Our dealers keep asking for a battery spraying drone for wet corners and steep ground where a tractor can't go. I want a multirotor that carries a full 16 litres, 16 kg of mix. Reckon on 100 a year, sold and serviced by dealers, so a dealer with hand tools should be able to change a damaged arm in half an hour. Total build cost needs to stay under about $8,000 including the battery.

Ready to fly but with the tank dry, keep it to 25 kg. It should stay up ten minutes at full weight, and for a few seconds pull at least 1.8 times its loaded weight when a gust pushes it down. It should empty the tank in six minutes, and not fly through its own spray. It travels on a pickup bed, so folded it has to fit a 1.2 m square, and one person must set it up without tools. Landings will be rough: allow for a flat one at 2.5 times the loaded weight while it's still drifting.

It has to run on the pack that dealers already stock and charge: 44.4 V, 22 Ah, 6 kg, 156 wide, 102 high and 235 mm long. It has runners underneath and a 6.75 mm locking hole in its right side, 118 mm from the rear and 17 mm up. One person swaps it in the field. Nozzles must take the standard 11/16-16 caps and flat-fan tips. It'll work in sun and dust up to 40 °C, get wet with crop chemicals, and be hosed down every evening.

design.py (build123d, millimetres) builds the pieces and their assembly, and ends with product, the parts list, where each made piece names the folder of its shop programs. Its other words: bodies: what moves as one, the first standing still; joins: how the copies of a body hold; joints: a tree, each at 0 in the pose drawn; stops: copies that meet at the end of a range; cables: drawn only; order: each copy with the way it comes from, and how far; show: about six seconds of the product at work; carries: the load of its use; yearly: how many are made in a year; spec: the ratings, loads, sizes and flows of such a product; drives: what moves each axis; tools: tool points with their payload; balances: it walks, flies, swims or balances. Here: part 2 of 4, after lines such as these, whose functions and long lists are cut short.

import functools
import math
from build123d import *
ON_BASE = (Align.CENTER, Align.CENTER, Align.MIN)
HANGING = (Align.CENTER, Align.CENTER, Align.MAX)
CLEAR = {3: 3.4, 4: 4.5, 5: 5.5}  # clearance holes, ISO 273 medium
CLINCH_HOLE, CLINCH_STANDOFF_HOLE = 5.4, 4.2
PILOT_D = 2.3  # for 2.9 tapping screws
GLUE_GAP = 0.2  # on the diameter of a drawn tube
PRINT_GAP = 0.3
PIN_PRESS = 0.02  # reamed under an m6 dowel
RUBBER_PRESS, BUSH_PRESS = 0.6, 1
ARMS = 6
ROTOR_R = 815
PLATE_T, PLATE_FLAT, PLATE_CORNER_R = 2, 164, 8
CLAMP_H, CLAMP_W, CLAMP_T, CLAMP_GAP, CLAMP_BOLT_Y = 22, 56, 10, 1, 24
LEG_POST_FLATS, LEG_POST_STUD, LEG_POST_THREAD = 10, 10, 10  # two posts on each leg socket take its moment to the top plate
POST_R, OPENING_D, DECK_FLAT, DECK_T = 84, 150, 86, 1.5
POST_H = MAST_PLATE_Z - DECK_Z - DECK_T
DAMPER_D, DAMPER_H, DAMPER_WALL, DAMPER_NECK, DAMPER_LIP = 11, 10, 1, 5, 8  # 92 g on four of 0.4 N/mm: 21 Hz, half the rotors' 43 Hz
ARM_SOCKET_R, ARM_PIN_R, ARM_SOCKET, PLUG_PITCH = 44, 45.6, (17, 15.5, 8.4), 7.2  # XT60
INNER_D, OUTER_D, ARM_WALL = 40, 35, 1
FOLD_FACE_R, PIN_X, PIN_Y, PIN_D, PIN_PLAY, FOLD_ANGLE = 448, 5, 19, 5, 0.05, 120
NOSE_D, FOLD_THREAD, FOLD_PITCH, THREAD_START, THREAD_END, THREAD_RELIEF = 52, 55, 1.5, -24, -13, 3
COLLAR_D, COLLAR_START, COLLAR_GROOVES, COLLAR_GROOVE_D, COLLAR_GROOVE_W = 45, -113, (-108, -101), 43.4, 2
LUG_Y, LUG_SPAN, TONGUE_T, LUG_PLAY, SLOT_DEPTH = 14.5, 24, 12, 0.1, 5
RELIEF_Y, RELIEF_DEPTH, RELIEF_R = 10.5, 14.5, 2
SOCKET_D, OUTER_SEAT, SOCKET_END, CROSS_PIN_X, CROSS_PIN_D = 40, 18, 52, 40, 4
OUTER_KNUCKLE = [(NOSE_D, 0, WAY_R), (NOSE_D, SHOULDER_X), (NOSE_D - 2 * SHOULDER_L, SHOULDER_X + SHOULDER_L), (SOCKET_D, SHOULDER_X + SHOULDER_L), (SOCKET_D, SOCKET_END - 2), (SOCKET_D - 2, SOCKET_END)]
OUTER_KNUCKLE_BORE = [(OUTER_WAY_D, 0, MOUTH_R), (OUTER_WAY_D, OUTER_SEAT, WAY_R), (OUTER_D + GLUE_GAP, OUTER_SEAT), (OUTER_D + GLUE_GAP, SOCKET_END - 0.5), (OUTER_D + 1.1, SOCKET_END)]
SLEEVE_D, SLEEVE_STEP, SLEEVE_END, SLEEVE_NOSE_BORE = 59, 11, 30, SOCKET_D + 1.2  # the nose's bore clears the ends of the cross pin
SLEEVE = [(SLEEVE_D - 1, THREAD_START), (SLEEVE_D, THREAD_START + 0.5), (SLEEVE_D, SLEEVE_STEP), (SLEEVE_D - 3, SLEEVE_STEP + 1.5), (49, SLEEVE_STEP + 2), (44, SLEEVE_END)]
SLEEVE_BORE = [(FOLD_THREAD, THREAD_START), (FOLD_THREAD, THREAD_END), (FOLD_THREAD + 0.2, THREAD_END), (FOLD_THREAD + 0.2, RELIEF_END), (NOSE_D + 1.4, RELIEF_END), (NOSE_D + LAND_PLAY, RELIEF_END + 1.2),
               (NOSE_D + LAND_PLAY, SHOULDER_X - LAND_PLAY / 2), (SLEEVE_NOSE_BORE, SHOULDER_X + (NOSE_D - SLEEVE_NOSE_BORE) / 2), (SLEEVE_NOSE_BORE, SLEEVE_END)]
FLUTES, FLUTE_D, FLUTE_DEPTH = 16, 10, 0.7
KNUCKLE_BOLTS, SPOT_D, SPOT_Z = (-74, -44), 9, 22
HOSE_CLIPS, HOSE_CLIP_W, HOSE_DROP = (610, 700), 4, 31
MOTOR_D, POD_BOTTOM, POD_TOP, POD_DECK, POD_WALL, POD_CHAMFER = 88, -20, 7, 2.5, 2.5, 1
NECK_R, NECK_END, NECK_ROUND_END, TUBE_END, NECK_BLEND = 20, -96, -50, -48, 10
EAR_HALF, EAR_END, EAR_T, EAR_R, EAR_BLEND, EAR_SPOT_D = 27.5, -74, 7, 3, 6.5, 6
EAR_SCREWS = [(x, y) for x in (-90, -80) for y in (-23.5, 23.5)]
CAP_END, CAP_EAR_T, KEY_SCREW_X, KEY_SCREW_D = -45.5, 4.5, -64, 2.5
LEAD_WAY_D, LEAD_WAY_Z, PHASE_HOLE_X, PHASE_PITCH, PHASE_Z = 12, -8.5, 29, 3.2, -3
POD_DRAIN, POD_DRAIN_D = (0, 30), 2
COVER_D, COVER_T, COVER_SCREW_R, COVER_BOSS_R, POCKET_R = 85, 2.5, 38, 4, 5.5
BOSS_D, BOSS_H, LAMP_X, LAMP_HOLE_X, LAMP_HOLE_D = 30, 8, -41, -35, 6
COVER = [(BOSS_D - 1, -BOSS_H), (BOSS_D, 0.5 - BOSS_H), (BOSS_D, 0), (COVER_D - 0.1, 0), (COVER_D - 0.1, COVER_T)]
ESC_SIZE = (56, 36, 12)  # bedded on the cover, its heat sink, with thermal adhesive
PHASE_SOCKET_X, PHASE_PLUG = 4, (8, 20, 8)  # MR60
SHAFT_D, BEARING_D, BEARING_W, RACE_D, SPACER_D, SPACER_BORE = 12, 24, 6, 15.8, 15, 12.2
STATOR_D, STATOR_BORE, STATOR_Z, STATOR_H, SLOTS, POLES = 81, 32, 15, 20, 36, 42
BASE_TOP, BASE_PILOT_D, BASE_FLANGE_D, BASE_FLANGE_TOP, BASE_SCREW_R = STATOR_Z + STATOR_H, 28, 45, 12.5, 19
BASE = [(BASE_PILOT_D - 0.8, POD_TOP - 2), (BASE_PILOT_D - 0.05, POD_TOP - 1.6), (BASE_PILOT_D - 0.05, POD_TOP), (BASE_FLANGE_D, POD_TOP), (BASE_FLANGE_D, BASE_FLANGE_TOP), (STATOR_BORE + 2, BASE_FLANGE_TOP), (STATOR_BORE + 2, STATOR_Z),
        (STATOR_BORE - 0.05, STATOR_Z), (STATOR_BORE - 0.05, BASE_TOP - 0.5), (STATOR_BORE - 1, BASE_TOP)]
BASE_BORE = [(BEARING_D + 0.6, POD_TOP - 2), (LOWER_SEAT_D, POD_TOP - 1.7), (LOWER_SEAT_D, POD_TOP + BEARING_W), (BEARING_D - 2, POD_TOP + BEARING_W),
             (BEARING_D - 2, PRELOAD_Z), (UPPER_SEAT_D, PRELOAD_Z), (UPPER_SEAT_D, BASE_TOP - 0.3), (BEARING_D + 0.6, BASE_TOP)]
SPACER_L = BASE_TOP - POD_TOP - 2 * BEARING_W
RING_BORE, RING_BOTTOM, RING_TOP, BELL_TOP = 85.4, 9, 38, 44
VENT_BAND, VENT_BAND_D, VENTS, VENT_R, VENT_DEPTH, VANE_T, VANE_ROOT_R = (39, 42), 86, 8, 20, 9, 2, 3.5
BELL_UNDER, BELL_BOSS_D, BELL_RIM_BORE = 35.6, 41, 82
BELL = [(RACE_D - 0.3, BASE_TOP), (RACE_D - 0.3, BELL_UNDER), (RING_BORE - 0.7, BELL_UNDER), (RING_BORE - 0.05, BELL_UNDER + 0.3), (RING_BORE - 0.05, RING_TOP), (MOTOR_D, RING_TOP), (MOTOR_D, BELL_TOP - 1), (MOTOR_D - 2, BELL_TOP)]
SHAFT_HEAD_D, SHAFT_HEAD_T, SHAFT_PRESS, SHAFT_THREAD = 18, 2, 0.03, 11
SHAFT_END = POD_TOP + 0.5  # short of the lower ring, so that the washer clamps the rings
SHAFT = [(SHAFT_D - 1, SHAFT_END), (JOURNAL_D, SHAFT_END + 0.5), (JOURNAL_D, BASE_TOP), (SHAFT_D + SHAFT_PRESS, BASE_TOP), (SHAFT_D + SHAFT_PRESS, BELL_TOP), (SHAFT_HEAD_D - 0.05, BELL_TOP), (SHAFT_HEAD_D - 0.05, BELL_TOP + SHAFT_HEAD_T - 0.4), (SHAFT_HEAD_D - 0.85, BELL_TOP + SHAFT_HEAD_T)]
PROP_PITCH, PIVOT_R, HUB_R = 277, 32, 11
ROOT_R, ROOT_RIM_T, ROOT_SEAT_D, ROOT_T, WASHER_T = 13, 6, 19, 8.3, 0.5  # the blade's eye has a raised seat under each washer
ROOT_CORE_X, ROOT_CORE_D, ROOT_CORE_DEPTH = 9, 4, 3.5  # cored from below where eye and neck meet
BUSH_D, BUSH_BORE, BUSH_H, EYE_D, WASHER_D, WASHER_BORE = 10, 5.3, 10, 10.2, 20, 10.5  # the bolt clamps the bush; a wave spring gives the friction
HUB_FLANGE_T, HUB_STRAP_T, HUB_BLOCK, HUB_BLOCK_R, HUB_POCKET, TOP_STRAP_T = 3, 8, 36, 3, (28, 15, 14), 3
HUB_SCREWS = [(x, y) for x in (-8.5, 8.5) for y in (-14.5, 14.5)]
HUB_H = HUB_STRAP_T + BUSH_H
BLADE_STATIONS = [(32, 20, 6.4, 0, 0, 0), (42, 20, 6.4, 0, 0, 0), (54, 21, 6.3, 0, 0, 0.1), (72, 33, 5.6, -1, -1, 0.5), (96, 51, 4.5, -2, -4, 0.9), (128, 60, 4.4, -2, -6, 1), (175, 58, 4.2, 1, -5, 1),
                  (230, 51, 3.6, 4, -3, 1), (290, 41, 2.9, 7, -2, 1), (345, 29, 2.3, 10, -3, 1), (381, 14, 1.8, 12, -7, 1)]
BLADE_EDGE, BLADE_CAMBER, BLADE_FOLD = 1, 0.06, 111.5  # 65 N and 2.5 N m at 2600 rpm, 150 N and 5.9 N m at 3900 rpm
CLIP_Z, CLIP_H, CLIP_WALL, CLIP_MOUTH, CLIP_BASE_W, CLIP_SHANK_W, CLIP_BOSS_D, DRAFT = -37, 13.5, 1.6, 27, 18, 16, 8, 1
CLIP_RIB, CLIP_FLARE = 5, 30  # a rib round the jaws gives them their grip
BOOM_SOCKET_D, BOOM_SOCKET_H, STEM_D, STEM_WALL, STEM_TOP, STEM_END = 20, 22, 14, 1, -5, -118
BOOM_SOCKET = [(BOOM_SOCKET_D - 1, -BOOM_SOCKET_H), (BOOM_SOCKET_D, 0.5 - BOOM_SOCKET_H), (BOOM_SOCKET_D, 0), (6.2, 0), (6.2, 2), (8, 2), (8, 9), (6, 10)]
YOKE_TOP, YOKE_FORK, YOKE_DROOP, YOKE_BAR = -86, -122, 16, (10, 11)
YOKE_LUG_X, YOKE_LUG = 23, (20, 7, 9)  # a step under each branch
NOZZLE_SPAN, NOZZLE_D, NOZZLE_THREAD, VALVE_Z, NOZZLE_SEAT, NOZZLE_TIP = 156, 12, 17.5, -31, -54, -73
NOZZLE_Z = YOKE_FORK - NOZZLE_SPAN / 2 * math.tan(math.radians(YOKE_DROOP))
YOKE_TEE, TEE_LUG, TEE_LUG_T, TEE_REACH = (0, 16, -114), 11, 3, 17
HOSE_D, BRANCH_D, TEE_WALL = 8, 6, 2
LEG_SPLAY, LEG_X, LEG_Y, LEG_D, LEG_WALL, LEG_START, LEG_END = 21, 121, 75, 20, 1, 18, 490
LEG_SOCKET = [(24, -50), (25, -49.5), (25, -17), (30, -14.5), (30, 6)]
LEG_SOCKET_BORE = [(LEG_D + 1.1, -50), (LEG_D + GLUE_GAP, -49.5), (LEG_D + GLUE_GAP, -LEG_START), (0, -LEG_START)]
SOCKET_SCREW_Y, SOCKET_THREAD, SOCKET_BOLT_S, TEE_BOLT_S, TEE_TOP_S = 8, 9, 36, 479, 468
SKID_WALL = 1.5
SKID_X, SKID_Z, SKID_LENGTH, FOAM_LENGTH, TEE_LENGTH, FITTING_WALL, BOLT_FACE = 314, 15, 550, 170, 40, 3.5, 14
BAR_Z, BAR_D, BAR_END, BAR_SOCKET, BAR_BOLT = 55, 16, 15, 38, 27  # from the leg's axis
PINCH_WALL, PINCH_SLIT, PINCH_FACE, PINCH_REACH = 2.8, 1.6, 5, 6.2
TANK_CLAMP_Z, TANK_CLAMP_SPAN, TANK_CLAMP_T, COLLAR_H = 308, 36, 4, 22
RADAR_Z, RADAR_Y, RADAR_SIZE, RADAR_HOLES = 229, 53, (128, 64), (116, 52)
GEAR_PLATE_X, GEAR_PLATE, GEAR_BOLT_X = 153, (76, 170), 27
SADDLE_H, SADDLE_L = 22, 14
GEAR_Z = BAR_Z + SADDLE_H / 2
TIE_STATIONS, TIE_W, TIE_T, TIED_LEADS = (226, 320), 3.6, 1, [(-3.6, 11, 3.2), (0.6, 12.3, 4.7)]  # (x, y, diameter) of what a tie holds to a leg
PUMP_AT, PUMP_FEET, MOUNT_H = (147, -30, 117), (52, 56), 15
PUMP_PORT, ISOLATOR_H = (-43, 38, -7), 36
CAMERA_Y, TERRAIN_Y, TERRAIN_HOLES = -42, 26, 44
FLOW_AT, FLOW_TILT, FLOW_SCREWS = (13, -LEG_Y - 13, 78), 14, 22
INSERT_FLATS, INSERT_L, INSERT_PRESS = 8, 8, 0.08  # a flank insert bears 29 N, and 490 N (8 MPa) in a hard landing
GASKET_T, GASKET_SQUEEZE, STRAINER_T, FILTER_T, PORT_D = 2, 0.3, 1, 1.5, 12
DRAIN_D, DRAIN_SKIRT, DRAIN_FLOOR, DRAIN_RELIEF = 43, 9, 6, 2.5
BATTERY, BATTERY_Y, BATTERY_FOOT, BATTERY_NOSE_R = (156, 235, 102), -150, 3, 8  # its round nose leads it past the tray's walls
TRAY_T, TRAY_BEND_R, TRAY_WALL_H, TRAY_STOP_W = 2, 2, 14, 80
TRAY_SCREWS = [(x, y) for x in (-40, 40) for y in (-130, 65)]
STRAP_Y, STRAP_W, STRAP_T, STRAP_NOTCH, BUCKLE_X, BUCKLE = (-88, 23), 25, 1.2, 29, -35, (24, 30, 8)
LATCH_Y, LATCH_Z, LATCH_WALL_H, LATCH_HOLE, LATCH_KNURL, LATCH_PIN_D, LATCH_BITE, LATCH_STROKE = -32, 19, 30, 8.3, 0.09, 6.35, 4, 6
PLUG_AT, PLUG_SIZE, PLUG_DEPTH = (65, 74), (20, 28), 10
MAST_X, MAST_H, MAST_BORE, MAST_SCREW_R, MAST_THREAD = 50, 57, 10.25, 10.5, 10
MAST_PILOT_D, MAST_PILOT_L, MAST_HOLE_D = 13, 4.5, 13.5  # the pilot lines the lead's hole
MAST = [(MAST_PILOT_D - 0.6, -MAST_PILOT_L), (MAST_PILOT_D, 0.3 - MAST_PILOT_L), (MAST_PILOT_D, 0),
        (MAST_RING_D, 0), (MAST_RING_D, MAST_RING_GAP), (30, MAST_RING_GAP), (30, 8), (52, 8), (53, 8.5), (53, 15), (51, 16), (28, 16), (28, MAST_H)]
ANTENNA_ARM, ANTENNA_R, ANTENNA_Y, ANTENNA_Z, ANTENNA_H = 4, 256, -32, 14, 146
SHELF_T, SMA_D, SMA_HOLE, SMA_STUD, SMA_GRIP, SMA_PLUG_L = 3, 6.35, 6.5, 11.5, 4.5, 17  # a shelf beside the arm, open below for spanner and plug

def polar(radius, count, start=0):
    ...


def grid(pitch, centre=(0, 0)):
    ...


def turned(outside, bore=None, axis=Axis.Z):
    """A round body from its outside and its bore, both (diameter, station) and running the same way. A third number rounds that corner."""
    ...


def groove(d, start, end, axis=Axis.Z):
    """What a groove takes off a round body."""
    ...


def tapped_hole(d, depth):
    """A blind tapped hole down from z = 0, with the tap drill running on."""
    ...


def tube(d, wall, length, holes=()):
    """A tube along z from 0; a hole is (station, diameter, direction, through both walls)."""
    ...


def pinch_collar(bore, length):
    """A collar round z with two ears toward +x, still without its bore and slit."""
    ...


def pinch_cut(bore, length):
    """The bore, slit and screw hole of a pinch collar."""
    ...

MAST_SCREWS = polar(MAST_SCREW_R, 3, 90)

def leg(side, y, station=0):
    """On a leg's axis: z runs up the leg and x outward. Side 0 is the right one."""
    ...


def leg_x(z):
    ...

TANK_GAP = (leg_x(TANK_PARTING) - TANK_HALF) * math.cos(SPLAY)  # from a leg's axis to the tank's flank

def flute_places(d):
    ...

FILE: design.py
def make_outer_knuckle():
    with BuildPart() as knuckle:
        add(turned(OUTER_KNUCKLE, OUTER_KNUCKLE_BORE, Axis.X))
        with BuildSketch(Plane.YZ) as relief:
            with Locations((RELIEF_Y, 0)):
                Rectangle(NOSE_D, 2 * NOSE_D, align=(Align.MIN, Align.CENTER))
                Rectangle(NOSE_D, TONGUE_T, align=(Align.MIN, Align.CENTER), mode=Mode.SUBTRACT)
            fillet(relief.vertices(), RELIEF_R)
        extrude(amount=RELIEF_DEPTH, mode=Mode.SUBTRACT)
        with Locations((PIN_X, PIN_Y)):
            Hole((PIN_D + PIN_PLAY) / 2)
        with Locations((CROSS_PIN_X, 0)):
            Hole((CROSS_PIN_D - PIN_PRESS) / 2)
    return knuckle.part


def make_lock_sleeve():
    with BuildPart() as sleeve:
        add(turned(SLEEVE, SLEEVE_BORE, Axis.X))
        with Locations(Plane.YZ), Locations(*flute_places(SLEEVE_D)):
            Hole(FLUTE_D / 2)
    return sleeve.part


FOLD_PIN = Vector(FOLD_FACE_R + PIN_X, PIN_Y)
STOWED = (FOLD_PIN + (Vector(ROTOR_R, 0) - FOLD_PIN).rotate(Axis.Z, FOLD_ANGLE)).rotate(Axis.Z, -360 / ARMS) - Vector(FOLD_FACE_R, 0)  # the folded pod, from the next arm's fold
CLIP_MOUTH_ANGLE = FOLD_ANGLE - 90 - 360 / ARMS - math.degrees(math.atan2(PIN_Y, ROTOR_R - FOLD_PIN.X))


def make_stow_clip():
    """Built up from its flat underside."""
    middle, span = sum(KNUCKLE_BOLTS) / 2, KNUCKLE_BOLTS[1] - KNUCKLE_BOLTS[0]
    reach = STOWED - Vector(middle, 0)
    shank = Pos(middle, 0) * Rot(0, 0, math.degrees(math.atan2(reach.Y, reach.X))) * Pos(reach.length / 2, 0)
    saddle_h, lean = -CLIP_Z - COLLAR_D / 2 + 2, CLIP_H * math.tan(math.radians(DRAFT))
    lip, flare = math.sqrt(BOSS_D**2 - CLIP_MOUTH**2) / 2, math.tan(math.radians(CLIP_FLARE))
    mouth = [(x, CLIP_MOUTH / 2 + (x - lip) * flare) for x in (0, BOSS_D)]
    with BuildPart() as clip:
        with BuildSketch(), Locations((middle, 0)):
            RectangleRounded(span + CLIP_BOSS_D, CLIP_BASE_W, 3)
        extrude(amount=saddle_h, taper=DRAFT)
        with BuildSketch(), Locations(shank):
            Rectangle(reach.length, CLIP_SHANK_W)
        extrude(amount=CLIP_H, taper=DRAFT)
        with Locations(STOWED):
            Cone(BOSS_D / 2 + CLIP_WALL, BOSS_D / 2 + CLIP_WALL - lean, CLIP_H, align=ON_BASE)
            Cylinder(BOSS_D / 2 + CLIP_WALL + CLIP_RIB, CLIP_WALL, align=ON_BASE)
            Cone(BOSS_D / 2 - lean / 2, BOSS_D / 2 + lean / 2, CLIP_H, align=ON_BASE, mode=Mode.SUBTRACT)
        with BuildSketch(Plane.XY.offset(CLIP_H)), Locations(Pos(STOWED) * Rot(0, 0, CLIP_MOUTH_ANGLE)):  # the mouth flares as a lead-in
            Polygon(*[(x, -y) for x, y in mouth], *reversed(mouth), align=None)
        extrude(amount=-CLIP_H, taper=DRAFT, mode=Mode.SUBTRACT)
        with BuildSketch(Plane.XY.offset(saddle_h)), Locations((middle, 0)):
            Rectangle(span + CLIP_BOSS_D - 2 * CLIP_WALL, CLIP_BASE_W - 2 * CLIP_WALL)
            with GridLocations(span, 0, 2, 1):
                Circle(CLIP_BOSS_D / 2, mode=Mode.SUBTRACT)
        extrude(amount=CLIP_WALL - saddle_h, taper=DRAFT, mode=Mode.SUBTRACT)
        with BuildSketch(Plane.XY.offset(CLIP_H)):
            with Locations(shank):
                Rectangle(reach.length, CLIP_SHANK_W - 2 * CLIP_WALL)
            with Locations((middle, 0)):
                Rectangle(span + CLIP_BOSS_D, CLIP_BASE_W + 0.4, mode=Mode.SUBTRACT)
            with Locations(STOWED):
                Circle(BOSS_D / 2 + CLIP_WALL + 0.1, mode=Mode.SUBTRACT)
        extrude(amount=CLIP_WALL - CLIP_H, taper=DRAFT, mode=Mode.SUBTRACT)
        with Locations((middle, 0, -CLIP_Z)):
            Cylinder(COLLAR_D / 2, 4 * span, rotation=(0, 90, 0), mode=Mode.SUBTRACT)
        with Locations(*[(x, 0) for x in KNUCKLE_BOLTS]):
            Cone(CLEAR[4] / 2, CLEAR[4] / 2 + lean, saddle_h, align=ON_BASE, mode=Mode.SUBTRACT)
    return clip.part


# ---------------------------------------------------------------- motor pod
COVER_SCREWS = polar(COVER_SCREW_R, 4, 45)
BASE_SCREWS = polar(BASE_SCREW_R, 4, 45)


def neck_plan(end):
    """The tube clamp with its ears, seen from above."""
    with BuildSketch() as plan:
        Polygon(*[(x, s * y) for s in (-1, 1) for x, y in [(end, NECK_R), (EAR_END, NECK_R), (EAR_END, EAR_HALF), (NECK_END, EAR_HALF)][::s]], align=None)
        fillet([v for v in plan.vertices() if abs(abs(v.Y) - EAR_HALF) < 0.01], EAR_R)
        fillet([v for v in plan.vertices() if abs(v.X - EAR_END) < 0.01 and abs(abs(v.Y) - NECK_R) < 0.01], EAR_R + 1.2)
    return plan.sketch


def neck_section(ear_t):
    """The upper half of the tube clamp, seen along the arm."""
    with BuildSketch() as section:
        Circle(NECK_R)
        Rectangle(2 * EAR_HALF, 2 * ear_t + CLAMP_GAP)
        split(bisect_by=Plane.XZ.offset(-CLAMP_GAP / 2), keep=Keep.BOTTOM)
        fillet([v for v in section.vertices() if abs(v.Y - ear_t - CLAMP_GAP / 2) < 0.01 and abs(v.X) < NECK_R], EAR_BLEND)
    return section.sketch


def pod_plan():
    with BuildSketch() as plan:
        Circle(MOTOR_D / 2)
        add(neck_plan(0))
        fillet([v for v in plan.vertices() if abs(math.hypot(v.X, v.Y) - MOTOR_D / 2) < 0.01 and v.X < 0 and abs(v.Y) > 1], NECK_BLEND)
    return plan.sketch


def pod_pocket():
    with BuildSketch() as pocket:
        Circle(MOTOR_D / 2 - POD_WALL, mode=Mode.ADD)
        with Locations(*COVER_SCREWS):
            Circle(COVER_BOSS_R, mode=Mode.SUBTRACT)
        fillet([v for v in pocket.vertices() if abs(v.Y) > 1], POCKET_R)
    return pocket.sketch


def make_pod():
    with BuildPart() as pod:
        extrude(Plane.XY.offset(POD_BOTTOM) * pod_plan(), -CLAMP_GAP / 2 - POD_BOTTOM)
        chamfer(pod.faces().sort_by(Axis.Z)[0].edges(), POD_CHAMFER)
        with Locations((0, 0, -CLAMP_GAP / 2)):
            Cylinder(MOTOR_D / 2, POD_TOP + CLAMP_GAP / 2, align=ON_BASE)
        with BuildSketch(Plane.YZ.offset(NECK_END)):
            Rectangle(MOTOR_D, MOTOR_D)
            add(neck_section(EAR_T), rotation=180, mode=Mode.SUBTRACT)
        extrude(amount=NECK_ROUND_END - NECK_END, mode=Mode.SUBTRACT)
        with BuildSketch(Plane.YZ.offset(NECK_END)):
            Circle(OUTER_D / 2)
        extrude(amount=TUBE_END - NECK_END, mode=Mode.SUBTRACT)
        extrude(Plane.XY.offset(POD_BOTTOM) * pod_pocket(), POD_TOP - POD_DECK - POD_BOTTOM, mode=Mode.SUBTRACT)
        with Locations((0, 0, POD_BOTTOM)):
            Cylinder(COVER_D / 2, COVER_T, align=ON_BASE, mode=Mode.SUBTRACT)
        with Locations(Plane.YZ.offset(TUBE_END)), Locations((0, LEAD_WAY_Z)):
            Cylinder(LEAD_WAY_D / 2, 10, align=ON_BASE, mode=Mode.SUBTRACT)
        for d, places in ((BASE_PILOT_D, [(0, 0)]), (CLEAR[3], BASE_SCREWS), (LEAD_WAY_D, [(PHASE_HOLE_X, 0)]), (3, EAR_SCREWS)):
            with Locations(*places):
                Hole(d / 2)
        with Locations(*[Pos(x, y, POD_BOTTOM + COVER_T) * Rot(180, 0, 0) for x, y in COVER_SCREWS]):
            add(tapped_hole(3, 8), mode=Mode.SUBTRACT)
    return pod.part


def make_pod_cap():
    with BuildPart() as cap:
        extrude(Plane.YZ.offset(NECK_END) * neck_section(CAP_EAR_T), CAP_END - NECK_END, dir=(1, 0, 0))
        extrude(neck_plan(CAP_END), MOTOR_D, dir=(0, 0, 1), mode=Mode.INTERSECT)
        with BuildSketch(Plane.YZ.offset(NECK_END)):
            Circle(OUTER_D / 2)
        extrude(amount=TUBE_END - NECK_END, mode=Mode.SUBTRACT)
        with Locations(Plane.XY.offset(CAP_EAR_T + CLAMP_GAP / 2)), Locations(*EAR_SCREWS):
            Hole(CLEAR[3] / 2)
            Cylinder(EAR_SPOT_D / 2, NECK_R, align=ON_BASE, mode=Mode.SUBTRACT)
        with Locations((KEY_SCREW_X, 0)):
            Hole(KEY_SCREW_D / 2)
    return cap.part


def make_pod_cover():
    with BuildPart() as cover:
        add(turned(COVER))
        Hole(8 / 2)
        with Locations(*COVER_SCREWS):
            Hole(CLEAR[3] / 2)
        with Locations((LAMP_HOLE_X, 0)):
            Hole(LAMP_HOLE_D / 2)
        with Locations(POD_DRAIN):
            Hole(POD_DRAIN_D / 2)
    return cover.part


def make_motor_base():
    with BuildPart() as base:
        add(turned(BASE, BASE_BORE))
        with Locations(*BASE_SCREWS):
            Hole(3 / 2)
    return base.part


def make_bearing_spacer():
    return tube(SPACER_D, (SPACER_D - SPACER_BORE) / 2, SPACER_L)


def air_chamber(inset=0):
    with BuildSketch() as chamber:
        Circle(BELL_RIM_BORE / 2 - inset)
        Circle(BELL_BOSS_D / 2 + inset, mode=Mode.SUBTRACT)
    return chamber.sketch


def fan_channel():
    """Between two vanes, about the x axis."""
    half = math.radians(180 / VENTS)
    with BuildSketch() as channel:
        with Locations((VANE_T / 2 / math.sin(half), 0)):
            Polygon((0, 0), (MOTOR_D, -MOTOR_D * math.tan(half)), (MOTOR_D, MOTOR_D * math.tan(half)), align=None)
        add(air_chamber(0.5), mode=Mode.INTERSECT)
        fillet(channel.vertices().filter_by(lambda v: abs(v.Y) > 1), VANE_ROOT_R)
    return channel.sketch


VENT_CENTRE_R = MOTOR_D / 2 - VENT_DEPTH + VENT_R


def make_bell():
    floor, ceiling = VENT_BAND
    channel = fan_channel()
    with BuildPart() as bell:
        add(turned(BELL))
        add(groove(VENT_BAND_D, floor, ceiling), mode=Mode.SUBTRACT)
        with Locations((0, 0, floor)), PolarLocations(VENT_CENTRE_R, VENTS):
            Cylinder(VENT_R, ceiling - floor, align=ON_BASE, mode=Mode.SUBTRACT)
        extrude(Plane.XY.offset(BASE_TOP) * air_chamber(), floor - BASE_TOP, mode=Mode.SUBTRACT)
        with BuildSketch(Plane.XY.offset(floor)), PolarLocations(0, VENTS):
            add(channel)
        extrude(amount=ceiling - floor, mode=Mode.SUBTRACT)
        Hole(SHAFT_D / 2, BELL_TOP)
        with Locations(*HUB_SCREWS):
            Hole(3 / 2, BELL_TOP)
    return bell.part


def make_motor_shaft():
    with BuildPart() as shaft:
        add(turned(SHAFT))
        with Locations(Pos(0, 0, SHAFT_END) * Rot(180, 0, 0)):
            add(tapped_hole(5, SHAFT_THREAD), mode=Mode.SUBTRACT)
    return shaft.part


# ---------------------------------------------------------------- propeller
def hub_plan():
    with BuildSketch() as plan:
        SlotCenterToCenter(2 * PIVOT_R, 2 * HUB_R)
        RectangleRounded(2 * HUB_SCREWS[-1][0] + 8, 2 * HUB_SCREWS[-1][1] + 8, 3.9)
        fillet([v for v in plan.vertices() if abs(v.X) < PIVOT_R / 2 and abs(abs(v.Y) - HUB_R) < 0.01], 3.2)
    return plan.sketch


def make_prop_hub():
    with BuildPart() as hub:
        extrude(hub_plan(), HUB_FLANGE_T)
        with BuildSketch():
            SlotCenterToCenter(2 * PIVOT_R, 2 * HUB_R)
        extrude(amount=HUB_STRAP_T)
        with BuildSketch():
            RectangleRounded(HUB_BLOCK, 2 * HUB_R, HUB_BLOCK_R)
        extrude(amount=HUB_H)
        with BuildSketch(Plane.XY.offset(HUB_H)):
            RectangleRounded(*HUB_POCKET[:2], 3.5)
        extrude(amount=-HUB_POCKET[2], mode=Mode.SUBTRACT)
        Cylinder(SHAFT_HEAD_D / 2, SHAFT_HEAD_T + 0.3, align=ON_BASE, mode=Mode.SUBTRACT)
        with Locations(*HUB_SCREWS):
            Hole(CLEAR[3] / 2)
        with GridLocations(2 * PIVOT_R, 0, 2, 1):
            Hole(5 / 2)
    return hub.part


def make_hub_strap():
    with BuildPart() as strap:
        with BuildSketch():
            SlotCenterToCenter(2 * PIVOT_R, 2 * HUB_R)
            with GridLocations(2 * PIVOT_R, 0, 2, 1):
                Circle(CLEAR[5] / 2, mode=Mode.SUBTRACT)
        extrude(amount=TOP_STRAP_T)
    return strap.part


def blade_lines(row):
    """(y, height of the mean line, thickness) across a station, from the leading edge back."""
    radius, width, thickness, height, sweep, share = row
    slope = share * PROP_PITCH / (2 * math.pi * radius)
    lines = []
    for u in (0, 0.04, 0.12, 0.3, 0.5, 0.7, 0.88, 1):
        foil, oval = 2.6 * math.sqrt(u) * (1 - u), (4 * u * (1 - u)) ** 0.4
        across = width * (0.5 - u)
        lines.append((sweep + across, height + slope * across + share * BLADE_CAMBER * width * 4 * u * (1 - u), BLADE_EDGE + (thickness - BLADE_EDGE) * (share * foil + (1 - share) * oval)))
    return lines


def make_blade_ccw():
    """About its pivot, the span along x."""
    with BuildPart() as blade:
        for row in BLADE_STATIONS:
            upper, lower = ([(y, z + side * t / 2) for y, z, t in blade_lines(row)] for side in (1, -1))
            with BuildSketch(Plane.YZ.offset(row[0] - PIVOT_R)):
                with BuildLine():
                    Spline(*upper)
                    Line(upper[-1], lower[-1])
                    Spline(*reversed(lower))
                    Line(lower[0], upper[0])
                make_face()
        loft()
        for d, t in ((2 * ROOT_R, ROOT_RIM_T), (ROOT_SEAT_D, ROOT_T)):
            add(turned([(d - 0.6, -t / 2), (d, 0), (d - 0.6, t / 2)]))
        Hole(EYE_D / 2, ROOT_T)
        with Locations((ROOT_CORE_X, 0, -ROOT_T / 2)):
            add(turned([(ROOT_CORE_D, 0), (ROOT_CORE_D - 0.3, ROOT_CORE_DEPTH, 0.8)]), mode=Mode.SUBTRACT)
    return blade.part


def make_blade_cw():
    with BuildPart() as blade:
        add(mirror(make_blade_ccw(), Plane.XZ, mode=Mode.PRIVATE))
    return blade.part


# ---------------------------------------------------------------- booms
def make_boom_socket():
    with BuildPart() as socket:
        add(turned(BOOM_SOCKET))
        with Locations((0, 0, STEM_TOP)):
            Cylinder((STEM_D + GLUE_GAP) / 2, BOOM_SOCKET_H, align=HANGING, mode=Mode.SUBTRACT)
    return socket.part


def make_boom_stem():
    return tube(STEM_D, STEM_WALL, STEM_TOP - STEM_END)


TEE_FOOT = HOSE_D / 2 + TEE_WALL  # from the axes of a hose tee to the face that it lies on
YOKE_PINCHES = [(Pos(0, 0, YOKE_TOP - 5) * Rot(0, 0, -90), STEM_D), *[(Pos(s * NOZZLE_SPAN / 2, 0, NOZZLE_Z) * Rot(0, 0, 90), NOZZLE_D) for s in (-1, 1)]]


def make_yoke():
    half, (width, height) = NOZZLE_SPAN / 2, YOKE_BAR
    with BuildPart() as yoke:
        with BuildSketch(Plane.XZ):
            Polygon((0, YOKE_FORK - height / 2 - 2), (half, NOZZLE_Z - height / 2 + 1), (half, NOZZLE_Z + height / 2 - 1), (0, YOKE_FORK + height / 2), (-half, NOZZLE_Z + height / 2 - 1), (-half, NOZZLE_Z - height / 2 + 1), align=None)
        extrude(amount=width / 2, both=True)
        fillet([e for e in yoke.edges() if e.length > half], 2.5)
        with Locations((0, 0, YOKE_FORK - height)), GridLocations(2 * YOKE_LUG_X, 0, 2, 1):
            Box(*YOKE_LUG)
        with Locations((0, 0, YOKE_TOP)):
            Cylinder(STEM_D / 2 + 2.3, YOKE_TOP - YOKE_FORK + height / 2 + 2, align=HANGING)
        with Locations((0, 0, YOKE_TEE[2] - TEE_LUG)):  # seat of the hose tee
            Cylinder(4, YOKE_TEE[1] - TEE_FOOT, rotation=(-90, 0, 0), align=ON_BASE)
            Cylinder(PILOT_D / 2, YOKE_TEE[1], rotation=(-90, 0, 0), align=ON_BASE, mode=Mode.SUBTRACT)
        for place, bore in YOKE_PINCHES:
            with Locations(place):
                add(pinch_collar(bore, 10 if bore == STEM_D else 14))
                add(pinch_cut(bore, 28 if bore == STEM_D else 16), mode=Mode.SUBTRACT)
        with Locations((0, 0, STEM_END)):
            Cylinder((STEM_D + PRINT_GAP) / 2, -STEM_END, align=ON_BASE, mode=Mode.SUBTRACT)
    return yoke.part


# ---------------------------------------------------------------- undercarriage
SOCKET_FACE = Rot(0, LEG_SPLAY, 0)  # the level top of a leg socket, in the leg's frame
LEG_HOLES = [(LEG_END - SOCKET_BOLT_S, CLEAR[4], (1, 0, 0), True), (LEG_END - TEE_BOLT_S, CLEAR[4], (0, 1, 0), True)]
SKID_HOLES = [(SKID_LENGTH / 2 + s * LEG_Y, CLEAR[4], (1, 0, 0), True) for s in (-1, 1)]

BAR_HALF = leg_x(BAR_Z) - BAR_END
GEAR_BOLTS = [s * GEAR_PLATE_X + t * GEAR_BOLT_X for s in (1, -1) for t in (-1, 1)]
BAR_HOLES = [(BAR_HALF + s * (leg_x(BAR_Z) - BAR_BOLT), CLEAR[4], (0, 1, 0), True) for s in (-1, 1)] + [(BAR_HALF + x, CLEAR[4], (1, 0, 0), True) for x in GEAR_BOLTS]


def make_leg_socket():
    with BuildPart() as socket:
        add(turned(LEG_SOCKET, [*LEG_SOCKET_BORE, (0, LEG_SOCKET[-1][1])]))
        split(bisect_by=Plane(SOCKET_FACE), keep=Keep.BOTTOM)
        with Locations(*[SOCKET_FACE * Pos(0, s * SOCKET_SCREW_Y) for s in (-1, 1)]):
            add(tapped_hole(5, SOCKET_THREAD), mode=Mode.SUBTRACT)
        with Locations(Pos(0, 0, -SOCKET_BOLT_S) * Rot(0, 90, 0)):
            Hole(CLEAR[4] / 2)
    return socket.part


def make_leg():
    return tube(LEG_D, LEG_WALL, LEG_END - LEG_START, LEG_HOLES)


def make_skid():
    return tube(LEG_D, SKID_WALL, SKID_LENGTH, SKID_HOLES)


def make_crossbar():
    return tube(BAR_D, LEG_WALL, 2 * BAR_HALF, BAR_HOLES)


def make_skid_sleeve():
    return tube(2 * SKID_Z, SKID_Z - LEG_D / 2, FOAM_LENGTH)


def make_skid_tee():
    """About the skid's axis, standing as on the right side."""
    on_leg = Pos(-SKID_X, 0, -SKID_Z) * leg(0, 0)
    outer = LEG_D / 2 + FITTING_WALL
    bolts = [on_leg * Pos(0, 0, -TEE_BOLT_S) * Rot(90, 0, 0), Rot(0, 90, 0)]
    with BuildPart() as tee:
        Cylinder(outer, TEE_LENGTH, rotation=(90, 0, 0))
        fillet(tee.edges().filter_by(GeomType.CIRCLE), 1.5)
        with Locations(on_leg * Pos(0, 0, -TEE_TOP_S)):
            Cylinder(outer, LEG_END - TEE_TOP_S + 3, align=HANGING)
        with BuildSketch(Plane(on_leg * Pos(0, 0, -LEG_END - 3))):
            Circle(outer)
        with BuildSketch(Plane(Rot(0, -LEG_SPLAY, 0) * Pos(-3, 0, -4))):
            Circle(outer - 5)
        loft()
        with Locations(*bolts):
            Cylinder(4.5, 2 * BOLT_FACE)
        nut_seat = Plane(Rot(0, -90, 0)).offset(BOLT_FACE)
        with BuildSketch(nut_seat.offset(2)):
            Circle(6)
        extrude(amount=-BOLT_FACE)
        with BuildSketch(nut_seat):  # a pocket holds the skid bolt's nut
            RegularPolygon((7 + PRINT_GAP) / 2, 6, major_radius=False)
        extrude(amount=20, mode=Mode.SUBTRACT)
        with Locations(*bolts):
            Hole(CLEAR[4] / 2, BOLT_FACE + 2)
        Cylinder((LEG_D + PRINT_GAP) / 2, TEE_LENGTH, rotation=(90, 0, 0), mode=Mode.SUBTRACT)
        with Locations(on_leg * Pos(0, 0, -LEG_END)):
            Cylinder((LEG_D + PRINT_GAP) / 2, LEG_END, align=ON_BASE, mode=Mode.SUBTRACT)
    return tee.part


def make_bar_clamp():
    """In the leg's frame, where the crossbar's axis meets it."""
    inward = SOCKET_FACE * Rot(0, -90, 0)
    with BuildPart() as clamp:
        add(pinch_collar(LEG_D, COLLAR_H))
        with Locations(inward):
            Cylinder(BAR_D / 2 + 3, BAR_SOCKET, align=ON_BASE)
        with Locations(inward * Pos(0, 0, BAR_BOLT) * Rot(90, 0, 0)):
            Cylinder(4.5, 2 * BOLT_FACE)
            Cylinder(CLEAR[4] / 2, 2 * BOLT_FACE, mode=Mode.SUBTRACT)
        with Locations(inward * Pos(0, 0, BAR_END)):
            Cylinder((BAR_D + PRINT_GAP) / 2, BAR_SOCKET, align=ON_BASE, mode=Mode.SUBTRACT)
        add(pinch_cut(LEG_D, 2 * COLLAR_H), mode=Mode.SUBTRACT)
    return clamp.part


def make_tank_clamp():
    with BuildPart() as clamp:
        add(pinch_collar(LEG_D, COLLAR_H))
        with BuildSketch(Plane.YZ.offset(-TANK_GAP)):
            RectangleRounded(TANK_CLAMP_SPAN + 12, COLLAR_H, 5)
            with GridLocations(TANK_CLAMP_SPAN, 0, 2, 1):
                Circle(CLEAR[4] / 2, mode=Mode.SUBTRACT)
        extrude(amount=TANK_CLAMP_T)
        Box(TANK_GAP, LEG_D - 2, COLLAR_H, align=(Align.MAX, Align.CENTER, Align.CENTER))
        add(pinch_cut(LEG_D, COLLAR_H), mode=Mode.SUBTRACT)
    return clamp.part


RADAR_COLLAR = Rot(0, -LEG_SPLAY, 0)


def make_radar_bracket():
    """Upright, as on the front right leg."""
    face = Plane.XZ.offset(-RADAR_Y)
    with BuildPart() as bracket:
        with BuildSketch(face):
            RectangleRounded(*RADAR_SIZE, 5)
            with GridLocations(68, 0, 2, 1):
                RectangleRounded(36, 42, 6, mode=Mode.SUBTRACT)
        extrude(amount=3)
        with BuildSketch(face), Locations(*grid(RADAR_HOLES)):
            Circle(4)
        extrude(amount=7)
        with Locations(RADAR_COLLAR):
            add(pinch_collar(LEG_D, COLLAR_H))
            Box(16, RADAR_Y - 1, COLLAR_H, align=(Align.CENTER, Align.MIN, Align.CENTER))
            with Locations((0, RADAR_Y / 2 + 5, 0)):
                Box(10, RADAR_Y - 22, COLLAR_H, mode=Mode.SUBTRACT)
            add(pinch_cut(LEG_D, COLLAR_H), mode=Mode.SUBTRACT)
        with Locations(face), Locations(*grid(RADAR_HOLES)):
            Hole(PILOT_D / 2, 8)
    return bracket.part


PUMP_MOUNTS = grid(PUMP_FEET, (0, PUMP_AT[1]))
CAMERA_SCREWS = [(-12, CAMERA_Y), (12, CAMERA_Y)]
TERRAIN_SCREWS = [(-TERRAIN_HOLES / 2, TERRAIN_Y), (TERRAIN_HOLES / 2, TERRAIN_Y)]


def make_gear_plate():
    """One piece serves the pump and the sensors."""
    with BuildPart() as plate:
        with BuildSketch():
            RectangleRounded(*GEAR_PLATE, 8)
            with Locations((0, 54)):
                RectangleRounded(52, 22, 8, mode=Mode.SUBTRACT)
            with Locations((0, -4)):
                RectangleRounded(32, 44, 8, mode=Mode.SUBTRACT)
            for d, places in ((CLEAR[4], grid((2 * GEAR_BOLT_X, 2 * LEG_Y)) + PUMP_MOUNTS), (CLEAR[3], CAMERA_SCREWS + TERRAIN_SCREWS)):
                with Locations(*places):
                    Circle(d / 2, mode=Mode.SUBTRACT)
        extrude(amount=PLATE_T)
    return plate.part


def make_plate_saddle():
    """A flat seat on a crossbar; it keeps the bolt from crushing the tube."""
    with BuildPart() as saddle:
        Cylinder(BAR_D / 2 + PINCH_WALL, SADDLE_L, rotation=(0, 90, 0))
        Cylinder(SADDLE_L / 2 - 1, SADDLE_H)
        Hole(CLEAR[4] / 2)
        Cylinder((BAR_D + PRINT_GAP) / 2, SADDLE_L, rotation=(0, 90, 0), mode=Mode.SUBTRACT)
    return saddle.part


FLOW_FACE = Pos(0, FLOW_AT[1] + LEG_Y, FLOW_AT[2] - BAR_Z) * Rot(90, 0, 0)  # from the crossbar's axis
FLOW_COLLAR = Rot(0, 90, 0)


def make_flowmeter_clamp():
    with BuildPart() as clamp:
        with Locations(FLOW_COLLAR):
            add(pinch_collar(BAR_D, 12))
        with BuildSketch(Plane(FLOW_FACE)):
            SlotCenterToCenter(FLOW_SCREWS, 10)
            Rectangle(12, FLOW_AT[2] - BAR_Z + 3, align=(Align.CENTER, Align.MAX))
            with GridLocations(FLOW_SCREWS, 0, 2, 1):
                Circle(CLEAR[3] / 2, mode=Mode.SUBTRACT)
        extrude(amount=-4)
        with Locations(FLOW_COLLAR):
            add(pinch_cut(BAR_D, 12), mode=Mode.SUBTRACT)
    return clamp.part


# ---------------------------------------------------------------- aerials
def make_mast():
    with BuildPart() as mast:
        add(turned(MAST, [(MAST_BORE, -MAST_PILOT_L), (MAST_BORE, MAST_H - MAST_THREAD), (12, MAST_H - MAST_THREAD), (12, MAST_H)]))
        with Locations(*[Pos(x, y, 0) * Rot(180, 0, 0) for x, y in MAST_SCREWS]):
            add(tapped_hole(3, 8), mode=Mode.SUBTRACT)
    return mast.part


ANTENNA_COLLAR = Rot(0, 90, 0)


def make_antenna_clamp():
    with BuildPart() as clamp:
        with Locations(ANTENNA_COLLAR):
            add(pinch_collar(INNER_D, 12))
        with BuildSketch(Plane.XY.offset(ANTENNA_Z)):
            with Locations((0, ANTENNA_Y / 2)):
                SlotCenterToCenter(-ANTENNA_Y, 12, rotation=90)
            with Locations((0, ANTENNA_Y)):
                Circle(SMA_HOLE / 2, mode=Mode.SUBTRACT)
        extrude(amount=-SHELF_T)
        with Locations(ANTENNA_COLLAR):
            add(pinch_cut(INNER_D, 12), mode=Mode.SUBTRACT)
    return clamp.part


# ---------------------------------------------------------------- standard parts
def screw(head, d, length, key):
    with BuildPart() as part:
        add(turned([(0.77 * d, -length), (d, 0.12 * d - length), (d, 0), *head]))
        with BuildSketch(Plane.XY.offset(head[-1][1])):
            RegularPolygon(key / 2, 6, major_radius=False)
        extrude(amount=-0.55 * head[-1][1], mode=Mode.SUBTRACT)
    return part.part


@functools.cache
def cap_screw(d, length):
    head = {3: 5.5, 4: 7, 5: 8.5}[d]
    return screw([(head, 0), (head, 0.9 * d), (0.9 * head, d)], d, length, {3: 2.5, 4: 3, 5: 4}[d])


@functools.cache
def button_screw(d, length):
    return screw([(1.9 * d, 0), (1.9 * d, 0.08 * d), (1.6 * d, 0.3 * d), (0.9 * d, 0.55 * d)], d, length, {2.5: 1.5, 3: 2, 4: 2.5, 5: 3}[d])


def make_tapping_screw():
    return turned([(0.6, -9.5), (2.9, -7.2), (2.9, 0), (5.5, 0), (5.5, 1.4), (3.6, 2.4)])


def ring(outer, bore, height):
    return turned([(outer, 0), (outer, height)], [(bore, 0), (bore, height)])


def hexagon(flats, bore, height):
    with BuildPart() as part:
        with BuildSketch():
            RegularPolygon(flats / 2, 6, major_radius=False)
            Circle(bore / 2, mode=Mode.SUBTRACT)
        extrude(amount=height)
    return part.part


@functools.cache
def lock_nut(d):
    flats = {3: 5.5, 4: 7}[d]
    with BuildPart() as nut:
        add(hexagon(flats, d, 0.8 * d))
        add(turned([(0.94 * flats, 0.8 * d), (0.8 * flats, d + 1)], [(d, 0.8 * d), (d, d + 1)]))
    return nut.part


def make_clinch_nut():
    return turned([(CLINCH_HOLE, -0.9), (CLINCH_HOLE, 0), (7.9, 0), (7.9, 2)], [(4, -0.9), (4, 2)])


def dowel(d, length):
    return turned([(0.8 * d, 0), (d, 0.1 * d), (d, length - 0.1 * d), (0.8 * d, length)])


def make_blanking_screw():
    return turned([(6, -8), (8, -7), (8, 0)])


def make_standoff():
    return hexagon(5.5, 3, 2 * CLAMP_H)


def make_leg_post():
    with BuildPart() as post:
        add(hexagon(LEG_POST_FLATS, 5, 2 * CLAMP_H))
        with Locations((0, 0, -LEG_POST_STUD)):
            Cylinder(5 / 2, LEG_POST_STUD + 2 * CLAMP_H - LEG_POST_THREAD, align=ON_BASE)
    return post.part


def make_canopy_post():
    with BuildPart() as post:
        add(hexagon(5.5, 3, POST_H))
        Cylinder(3 / 2, 16)
    return post.part


def make_insert():
    """The barbs and grooves that the melt closes round are left off"""
    with BuildPart() as insert:
        with BuildSketch():
            RegularPolygon((INSERT_FLATS + INSERT_PRESS) / 2, 6, major_radius=False)
        extrude(amount=-INSERT_L)
        chamfer(insert.faces().sort_by(Axis.Z)[0].edges(), 0.5)
        Hole(4 / 2)
    return insert.part


def grommet(hole, flange, bore, below, wall, above):
    return turned([(flange, -below), (flange, 0), (hole, 0), (hole, wall), (flange, wall), (flange, wall + above / 2), (flange - above, wall + above)], [(bore, -below), (bore, wall + above)])


def lead_bush(holes):
    """Each hole is (x, y, diameter)."""
    with BuildPart() as bush:
        add(turned([(LEAD_WAY_D + 3, -1), (LEAD_WAY_D + 3, 0), (LEAD_WAY_D + BUSH_PRESS, 0), (LEAD_WAY_D + BUSH_PRESS, 6), (LEAD_WAY_D - 0.5, 7)]))
        for x, y, d in holes:
            with Locations((x, y)):
                Hole(d / 2)
    return bush.part


def make_damper():
    """A hollow ball whose necks snap into deck and tray."""
    foot = [(DAMPER_LIP - 2, -DECK_T - 1.5), (DAMPER_LIP, -DECK_T), (DAMPER_NECK, -DECK_T), (DAMPER_NECK, 0), (DAMPER_LIP, 0)]
    neck_bore = DAMPER_NECK - 2 * DAMPER_WALL
    outside = [*foot, (DAMPER_D + 1, DAMPER_H / 2, DAMPER_D / 2), *[(d, DAMPER_H - z) for d, z in reversed(foot)]]
    inside = [(neck_bore, foot[0][1]), (neck_bore, DAMPER_WALL), (DAMPER_LIP - DAMPER_WALL, DAMPER_WALL), (DAMPER_D + 1 - 2 * DAMPER_WALL, DAMPER_H / 2, DAMPER_D / 2 - DAMPER_WALL)]
    return turned(outside, inside + [(d, DAMPER_H - z) for d, z in reversed(inside[:-1])])


def make_pump_mount():
    return turned([(15, 0), (15, MOUNT_H), (4, MOUNT_H), (4, MOUNT_H + 5)], [(4, 0), (4, 7), (0, 7), (0, MOUNT_H + 5)])


def make_skid_plug():
    return turned([(LEG_D - 2 * SKID_WALL, -14), (LEG_D - 2 * SKID_WALL + RUBBER_PRESS, -12), (LEG_D - 2 * SKID_WALL + RUBBER_PRESS, 0), (24, 0), (24, 3), (19, 5)])


def make_hose_clip():
    with BuildPart() as clip:
        with BuildSketch(Plane.YZ):
            Circle(OUTER_D / 2 + 1)
            with Locations((OUTER_D / 2 + 1 + HOSE_D / 2, 0)):
                Circle(HOSE_D / 2 + 1.2)
                Circle(HOSE_D / 2 + 0.1, mode=Mode.SUBTRACT)
            Circle(OUTER_D / 2, mode=Mode.SUBTRACT)
        extrude(amount=HOSE_CLIP_W)
    return clip.part


def make_cable_tie():
    with BuildSketch() as bundle:
        Circle(LEG_D / 2)
        for x, y, d in TIED_LEADS:
            with Locations((x, y)):
                Circle(d / 2)
        make_hull()
    with BuildPart() as tie:
        with BuildSketch():
            add(offset(bundle.sketch, TIE_T, mode=Mode.PRIVATE))
            add(bundle.sketch, mode=Mode.SUBTRACT)
        extrude(amount=TIE_W / 2, both=True)
    return tie.part


def o_ring(bore, cord):
    with BuildPart() as part:
        Torus((bore + cord) / 2, cord / 2)
    return part.part


# ---------------------------------------------------------------- bought units
def case(size, corner=3, edge=1):
    with BuildPart() as part:
        with BuildSketch():
            RectangleRounded(*size[:2], corner)
        extrude(amount=size[2])
        chamfer(part.faces().sort_by(Axis.Z)[-1].edges(), edge)
    return part.part


def make_stator():
    rim = STATOR_D / 2
    with BuildPart() as stator:
        with BuildSketch(Plane.XY.offset(STATOR_Z)):
            Circle(rim)
            Circle(rim - 1.2, mode=Mode.SUBTRACT)
            with PolarLocations(rim, SLOTS, 180 / SLOTS):
                Rectangle(4, 1.6, mode=Mode.SUBTRACT)
            with PolarLocations(rim - 6.3, SLOTS):
                Rectangle(11.5, 2.4)
            Circle(rim - 11)
            with PolarLocations(STATOR_BORE / 2 + 7, 8):
                Circle(4.5, mode=Mode.SUBTRACT)
            Circle(STATOR_BORE / 2, mode=Mode.SUBTRACT)
        extrude(amount=STATOR_H)
        with Locations((0, 0, STATOR_Z + STATOR_H / 2)), PolarLocations(rim - 6.3, SLOTS):
            Box(8, 4.8, STATOR_H + 6)
    return stator.part


def make_magnet_ring():
    with BuildPart() as rotor:
        with Locations((0, 0, RING_BOTTOM)):
            add(ring(MOTOR_D, RING_BORE, RING_TOP - RING_BOTTOM))
        with Locations((0, 0, STATOR_Z + STATOR_H / 2)), PolarLocations(STATOR_D / 2 + 1.4, POLES):
            Box(2, 5, STATOR_H)
    return rotor.part


PHASE_SOCKET = Pos(PHASE_SOCKET_X, -PHASE_HOLE_X, PHASE_Z - POD_BOTTOM - COVER_T)  # its mouth, in the controller's frame


def make_speed_controller():
    length, width, height = PHASE_PLUG
    with BuildPart() as controller:
        add(case(ESC_SIZE, 4))
        with Locations(PHASE_SOCKET * Pos(0, -width / 2, height / 2)):
            Box(length, PHASE_HOLE_X, PHASE_SOCKET.position.Z + height / 2, align=(Align.MIN, Align.MIN, Align.MAX))
        with Locations(PHASE_SOCKET):
            Box(12, width - 2, height - 2, mode=Mode.SUBTRACT)
    return controller.part


def make_phase_plug():
    length, width, height = PHASE_PLUG
    with BuildPart() as plug:
        Box(length, width, height, align=(Align.MAX, Align.CENTER, Align.CENTER))
        Box(12, width - 1.97, height - 1.97)
    return plug.part


def make_lamp():
    with BuildPart() as lamp:
        add(case((22, 26, 11), 5, 2), rotation=(180, 0, 0))
        with Locations((LAMP_HOLE_X - LAMP_X, 0)):
            Cylinder(LAMP_HOLE_D / 2 - 0.05, COVER_T, align=ON_BASE)
    return lamp.part


def make_arm_socket():
    length, width, height = ARM_SOCKET
    with BuildPart() as socket:
        Box(length, width, height, align=(Align.MIN, Align.CENTER, Align.MIN))
        with Locations((length, 0, height / 2)):
            Box(14, width - 2, height - 2, mode=Mode.SUBTRACT)
    return socket.part


def make_arm_plug():
    length, width, height = ARM_SOCKET
    with BuildPart() as plug:
        Box(10, width, height, align=(Align.MIN, Align.CENTER, Align.CENTER))
        Box(14, width - 1.97, height - 1.97)
    return plug.part


def make_battery():
    """From the middle of its rear lower edge."""
    width, length, height = BATTERY
    rear = Plane.XZ
    with BuildPart() as battery:
        with BuildSketch(rear):
            with Locations((0, height / 2)):
                RectangleRounded(width, height, 4)
            Rectangle(width - 32, 2 * BATTERY_FOOT, mode=Mode.SUBTRACT)
        extrude(amount=-length)
        with BuildSketch(), Locations((0, length)):
            RectangleRounded(width, 2 * length, BATTERY_NOSE_R, align=(Align.CENTER, Align.MAX))
        extrude(amount=height, mode=Mode.INTERSECT)
        with Locations(Pos(width / 2, LATCH_Y - BATTERY_Y, LATCH_Z - TRAY_T) * Rot(0, 90, 0)):
            Hole(LATCH_PIN_D / 2 + 0.2, LATCH_BITE + 1)
        with Locations(rear), Locations(*grid((width - 12, height - 12), (0, height / 2))):  # screw heads
            Cylinder(2.5, 2)
        with Locations(*[(x, 10) for x, _ in TRAY_SCREWS[::2]]):  # channels clear the tray's screws
            Box(14, length, 2 * BATTERY_FOOT, align=(Align.CENTER, Align.MIN, Align.MIN), mode=Mode.SUBTRACT)
        with BuildSketch(rear), Locations((-26, 80)):  # bezel of the button and charge lights
            RectangleRounded(78, 30, 7)
            RectangleRounded(64, 16, 3, mode=Mode.SUBTRACT)
        extrude(amount=4)
        with BuildSketch(rear):
            with Locations((-47, 80)):
                RectangleRounded(15, 11, 2)
            with Locations((-16, 80)), GridLocations(10, 0, 4, 1):
                RectangleRounded(4.5, 9, 1.5)
        extrude(amount=2.5)
        with BuildSketch(rear):
            with Locations((36, 70)):
                RectangleRounded(17, 50, 2)
            with Locations(PLUG_AT):
                Rectangle(PLUG_SIZE[0] - 4, PLUG_SIZE[1] - 4)
            with Locations((-13, 11)), GridLocations(11, 0, 3, 1):
                Circle(2.5)
        extrude(amount=-PLUG_DEPTH, mode=Mode.SUBTRACT)
        with BuildSketch(Plane.XY.offset(20)):  # carrying handle
            with BuildLine():
                Polyline((-72, 1), (-72, -3), (-34, -17), (54, -17), (76, -5), (76, 1), (70, 1), (70, -4), (53, -13), (-33, -13), (-64, -2), (-64, 1), close=True)
            make_face()
        extrude(amount=20)
        with BuildSketch(rear.offset(10)):  # its slots bow toward the middle
            with Locations((22, 30)), GridLocations(12, 0, 3, 1):
                SlotOverall(13, 4, rotation=90)
            for side in (-1, 1):
                with Locations((22 + side * 30, 30)), GridLocations(13, 0, 2, 1):
                    SlotArc(Edge.make_three_point_arc((side * 2, -5), (-side, 0), (side * 2, 5)), 4)
        extrude(amount=10, mode=Mode.SUBTRACT)
    return battery.part


def make_battery_plug():
    with BuildPart() as plug:
        add(case((*PLUG_SIZE, 24), 2.5))
        Box(PLUG_SIZE[0] - 4.1, PLUG_SIZE[1] - 4.1, PLUG_DEPTH, align=HANGING)
    return plug.part


def make_battery_strap():
    height = TRAY_T + BATTERY[2] - 0.2
    with BuildPart() as strap:
        with BuildSketch(Plane.XZ), Locations((0, height / 2)):
            RectangleRounded(BATTERY[0] + 2 * STRAP_T, height + 2 * STRAP_T, 2 + STRAP_T)
            RectangleRounded(BATTERY[0], height, 2, mode=Mode.SUBTRACT)
        extrude(amount=STRAP_W / 2, both=True)
        with Locations((BUCKLE_X, 0, height + STRAP_T / 2)):
            add(case(BUCKLE, 3, 2))
    return strap.part


LATCH_BODY_L, LATCH_COLLAR = 9.5, 1.5


def make_latch_body():
    """From the outer face of the wall that it is clinched into; its spring is left out"""
    bore, chamber, knurl = LATCH_PIN_D + 0.1, LATCH_HOLE, LATCH_HOLE + LATCH_KNURL
    return turned([(LATCH_HOLE - 0.3, -TRAY_T), (knurl, 0.3 - TRAY_T), (knurl, 0), (10.3, 0), (10.3, LATCH_BODY_L)],
                  [(bore, -TRAY_T), (bore, 1), (chamber, 1), (chamber, 1 + LATCH_COLLAR + LATCH_STROKE), (bore, 1 + LATCH_COLLAR + LATCH_STROKE), (bore, LATCH_BODY_L)])


def make_latch_pin():
    tip, collar = -TRAY_T - TRAY_BEND_R - LATCH_BITE, LATCH_HOLE - 0.1
    return turned([(LATCH_PIN_D - 1.4, tip), (LATCH_PIN_D, tip + 0.7), (LATCH_PIN_D, 1), (collar, 1), (collar, 1 + LATCH_COLLAR), (LATCH_PIN_D, 1 + LATCH_COLLAR), (LATCH_PIN_D, LATCH_BODY_L),
                   (12.7, LATCH_BODY_L), (12.7, LATCH_BODY_L + 5), (11, LATCH_BODY_L + 6)])


PUMP_FOOT_Z = GEAR_Z + PLATE_T + MOUNT_H - PUMP_AT[2]
PUMP_HOLES = grid(PUMP_FEET, (GEAR_PLATE_X - PUMP_AT[0], 0))
PUMP_PORTS = [Pos(PUMP_PORT[0], s * PUMP_PORT[1], PUMP_PORT[2]) * Rot(-90 * s, 0, 0) for s in (-1, 1)]
FITTING_THREAD, FITTING_H = 10, 11


def pump_rotor(play=0):
    """Magnets, shaft and the eccentric that rocks the diaphragm."""
    with BuildPart() as rotor:
        add(turned([(d + play / 5, x) for d, x in [(8, -22), (8, 8), (30, 8), (30, 42), (8, 42), (8, 55)]], axis=Axis.X))
        with Locations((-14, 0, 0 if play else 1.5)):
            Cylinder(9 + 2 * play, 8, rotation=(0, 90, 0))
    return rotor.part


def make_pump():
    with BuildPart() as pump:
        add(turned([(56, 0), (60, 2), (60, 53), (57, 55)], axis=Axis.X))
        with BuildSketch(Plane.YZ):
            RectangleRounded(54, 54, 12)
        extrude(amount=-55)
        with BuildSketch(Plane.YZ.offset(-55)):  # pressure switch
            RectangleRounded(30, 30, 4)
        extrude(amount=-19)
        with Locations(Plane.YZ.offset(-55)), GridLocations(39, 39, 2, 2):
            Cylinder(3, 2.5, align=HANGING)
        with BuildSketch(Plane.XY.offset(PUMP_FOOT_Z)), Locations((GEAR_PLATE_X - PUMP_AT[0], 0)):
            RectangleRounded(PUMP_FEET[0] + 16, PUMP_FEET[1] + 14, 6)
        extrude(amount=5)
        with Locations((GEAR_PLATE_X - PUMP_AT[0], 0, PUMP_FOOT_Z)):
            Box(PUMP_FEET[0], 30, 16, align=ON_BASE)
        with Locations(*PUMP_PORTS):
            Cylinder(9, 16, align=HANGING)
            Cylinder(FITTING_THREAD / 2, 8, align=HANGING, mode=Mode.SUBTRACT)
        with Locations(*[(x, y, PUMP_FOOT_Z) for x, y in PUMP_HOLES]):
            Hole(4 / 2, 5.5)
        add(pump_rotor(1), mode=Mode.SUBTRACT)
    return pump.part


FLOW_PORTS = [Pos(0, 0, 11) * Rot(0, 0, a) * Pos(0, y) * Rot(0, 90, 0) * Pos(0, 0, reach) for a, y, reach in ((180 - FLOW_TILT, 3, 21), (-FLOW_TILT, -5, 21), (0, 24, 12))]  # left, right, inlet


def make_flowmeter():
    with BuildPart() as meter:
        add(turned([(38, 0), (38, 19), (34, 22), (16, 22), (14, 25)]))
        with Locations((0, 0, 20)), PolarLocations(15, 4, 45):
            Cylinder(2.2, 3.5, align=ON_BASE)
        with Locations(*FLOW_PORTS):
            Cylinder(7.5, 18, align=HANGING)
            Cylinder(FITTING_THREAD / 2, 8, align=HANGING, mode=Mode.SUBTRACT)
        with GridLocations(FLOW_SCREWS, 0, 2, 1):
            Hole(3 / 2, 5)
    return meter.part


def make_hose_fitting():
    return turned([(FITTING_THREAD, -6), (FITTING_THREAD, 0), (14, 0), (14, FITTING_H - 4), (11, FITTING_H - 4), (11, FITTING_H - 2), (14, FITTING_H - 2), (14, FITTING_H)], [(5, -6), (5, 1), (HOSE_D, 1), (HOSE_D, FITTING_H)])


def make_outlet_nipple():
    with BuildPart() as nipple:
        add(hexagon(14, 7, 9))
        with Locations((0, 0, -DRAIN_FLOOR)):
            add(ring(PORT_D, 7, DRAIN_FLOOR))
    return nipple.part


def make_outlet_elbow():
    with BuildPart() as elbow:
        for radius, mode in ((7, Mode.ADD), (3.5, Mode.SUBTRACT)):
            Cylinder(radius, 13 + radius, align=ON_BASE, mode=mode)
            with Locations((0, 0, 13)):
                Cylinder(min(radius + 0.5, 6.5), 20, rotation=(0, 90, 0), align=ON_BASE, mode=mode)
    return elbow.part


def hose_tee(run, hole):
    """The run along x, the branch toward +y, a screw lug opposite it."""
    with BuildPart() as tee:
        with BuildSketch(Plane.XY.offset(-TEE_FOOT)), Locations((0, -TEE_LUG / 2)):
            SlotCenterToCenter(TEE_LUG, hole + 4, rotation=90)
        extrude(amount=TEE_LUG_T)
        for wall, mode in ((TEE_WALL - 0.1, Mode.ADD), (0, Mode.SUBTRACT)):
            Cylinder(run / 2 + wall, 2 * TEE_REACH, rotation=(0, 90, 0), mode=mode)
            Cylinder(HOSE_D / 2 + wall - 0.1, TEE_REACH, rotation=(-90, 0, 0), align=ON_BASE, mode=mode)
        with Locations((0, -TEE_LUG, -TEE_FOOT)):
            Hole(hole / 2, TEE_LUG_T)
    return tee.part


def make_nozzle_body():
    with BuildPart() as nozzle:
        add(turned([(NOZZLE_THREAD, NOZZLE_SEAT), (NOZZLE_THREAD, NOZZLE_SEAT + 8), (NOZZLE_D + 1, NOZZLE_SEAT + 10), (NOZZLE_D + 1, -9), (15, -9), (15, -7), (NOZZLE_D, -7), (NOZZLE_D, 8), (9, 8), (9, 10)]))
        with Locations((0, 0, VALVE_Z)):  # anti-drip valve
            add(turned([(12, 0), (12, 7), (16, 8), (16, 12), (19, 12), (19, 25), (11, 26), (11, 33)], axis=Axis.X))
            with Locations(*[Rot(60 * k, 0, 0) * Pos(18.5, 0, 0) for k in range(3)]):
                Box(10, 2.5, 24)
        add(turned([(9.2, NOZZLE_SEAT), (9.2, NOZZLE_SEAT + 15), (4, NOZZLE_SEAT + 15), (4, -2), (BRANCH_D, -2), (BRANCH_D, 10)]), mode=Mode.SUBTRACT)
    return nozzle.part


def make_nozzle_cap():
    with BuildPart() as cap:
        add(turned([(17, -9.5), (21, -6), (21, 9)]))
        with PolarLocations(10.3, 6), Locations((0, 0, 0.5)):
            Box(2.6, 3, 11)
        add(turned([(10, -9.5), (10, -3), (NOZZLE_THREAD, -3), (NOZZLE_THREAD, 9)]), mode=Mode.SUBTRACT)
    return cap.part


def make_nozzle_tip():
    end = NOZZLE_TIP - NOZZLE_SEAT
    with BuildPart() as tip:
        add(turned([(4, end), (6, end + 2), (6, -10), (9.8, -9), (9.8, -3), (15, -3), (15, -1)], [(0.8, end), (0.8, end + 2), (3, end + 3), (3, -1)]))
        with Locations((0, 0, end)):
            Box(8, 1.6, 1.6, rotation=(45, 0, 0), mode=Mode.SUBTRACT)
    return tip.part


def make_tip_screen():
    return turned([(15, -1), (15, 0), (8.6, 0), (8.6, 13)], [(7, -1), (7, 13)])
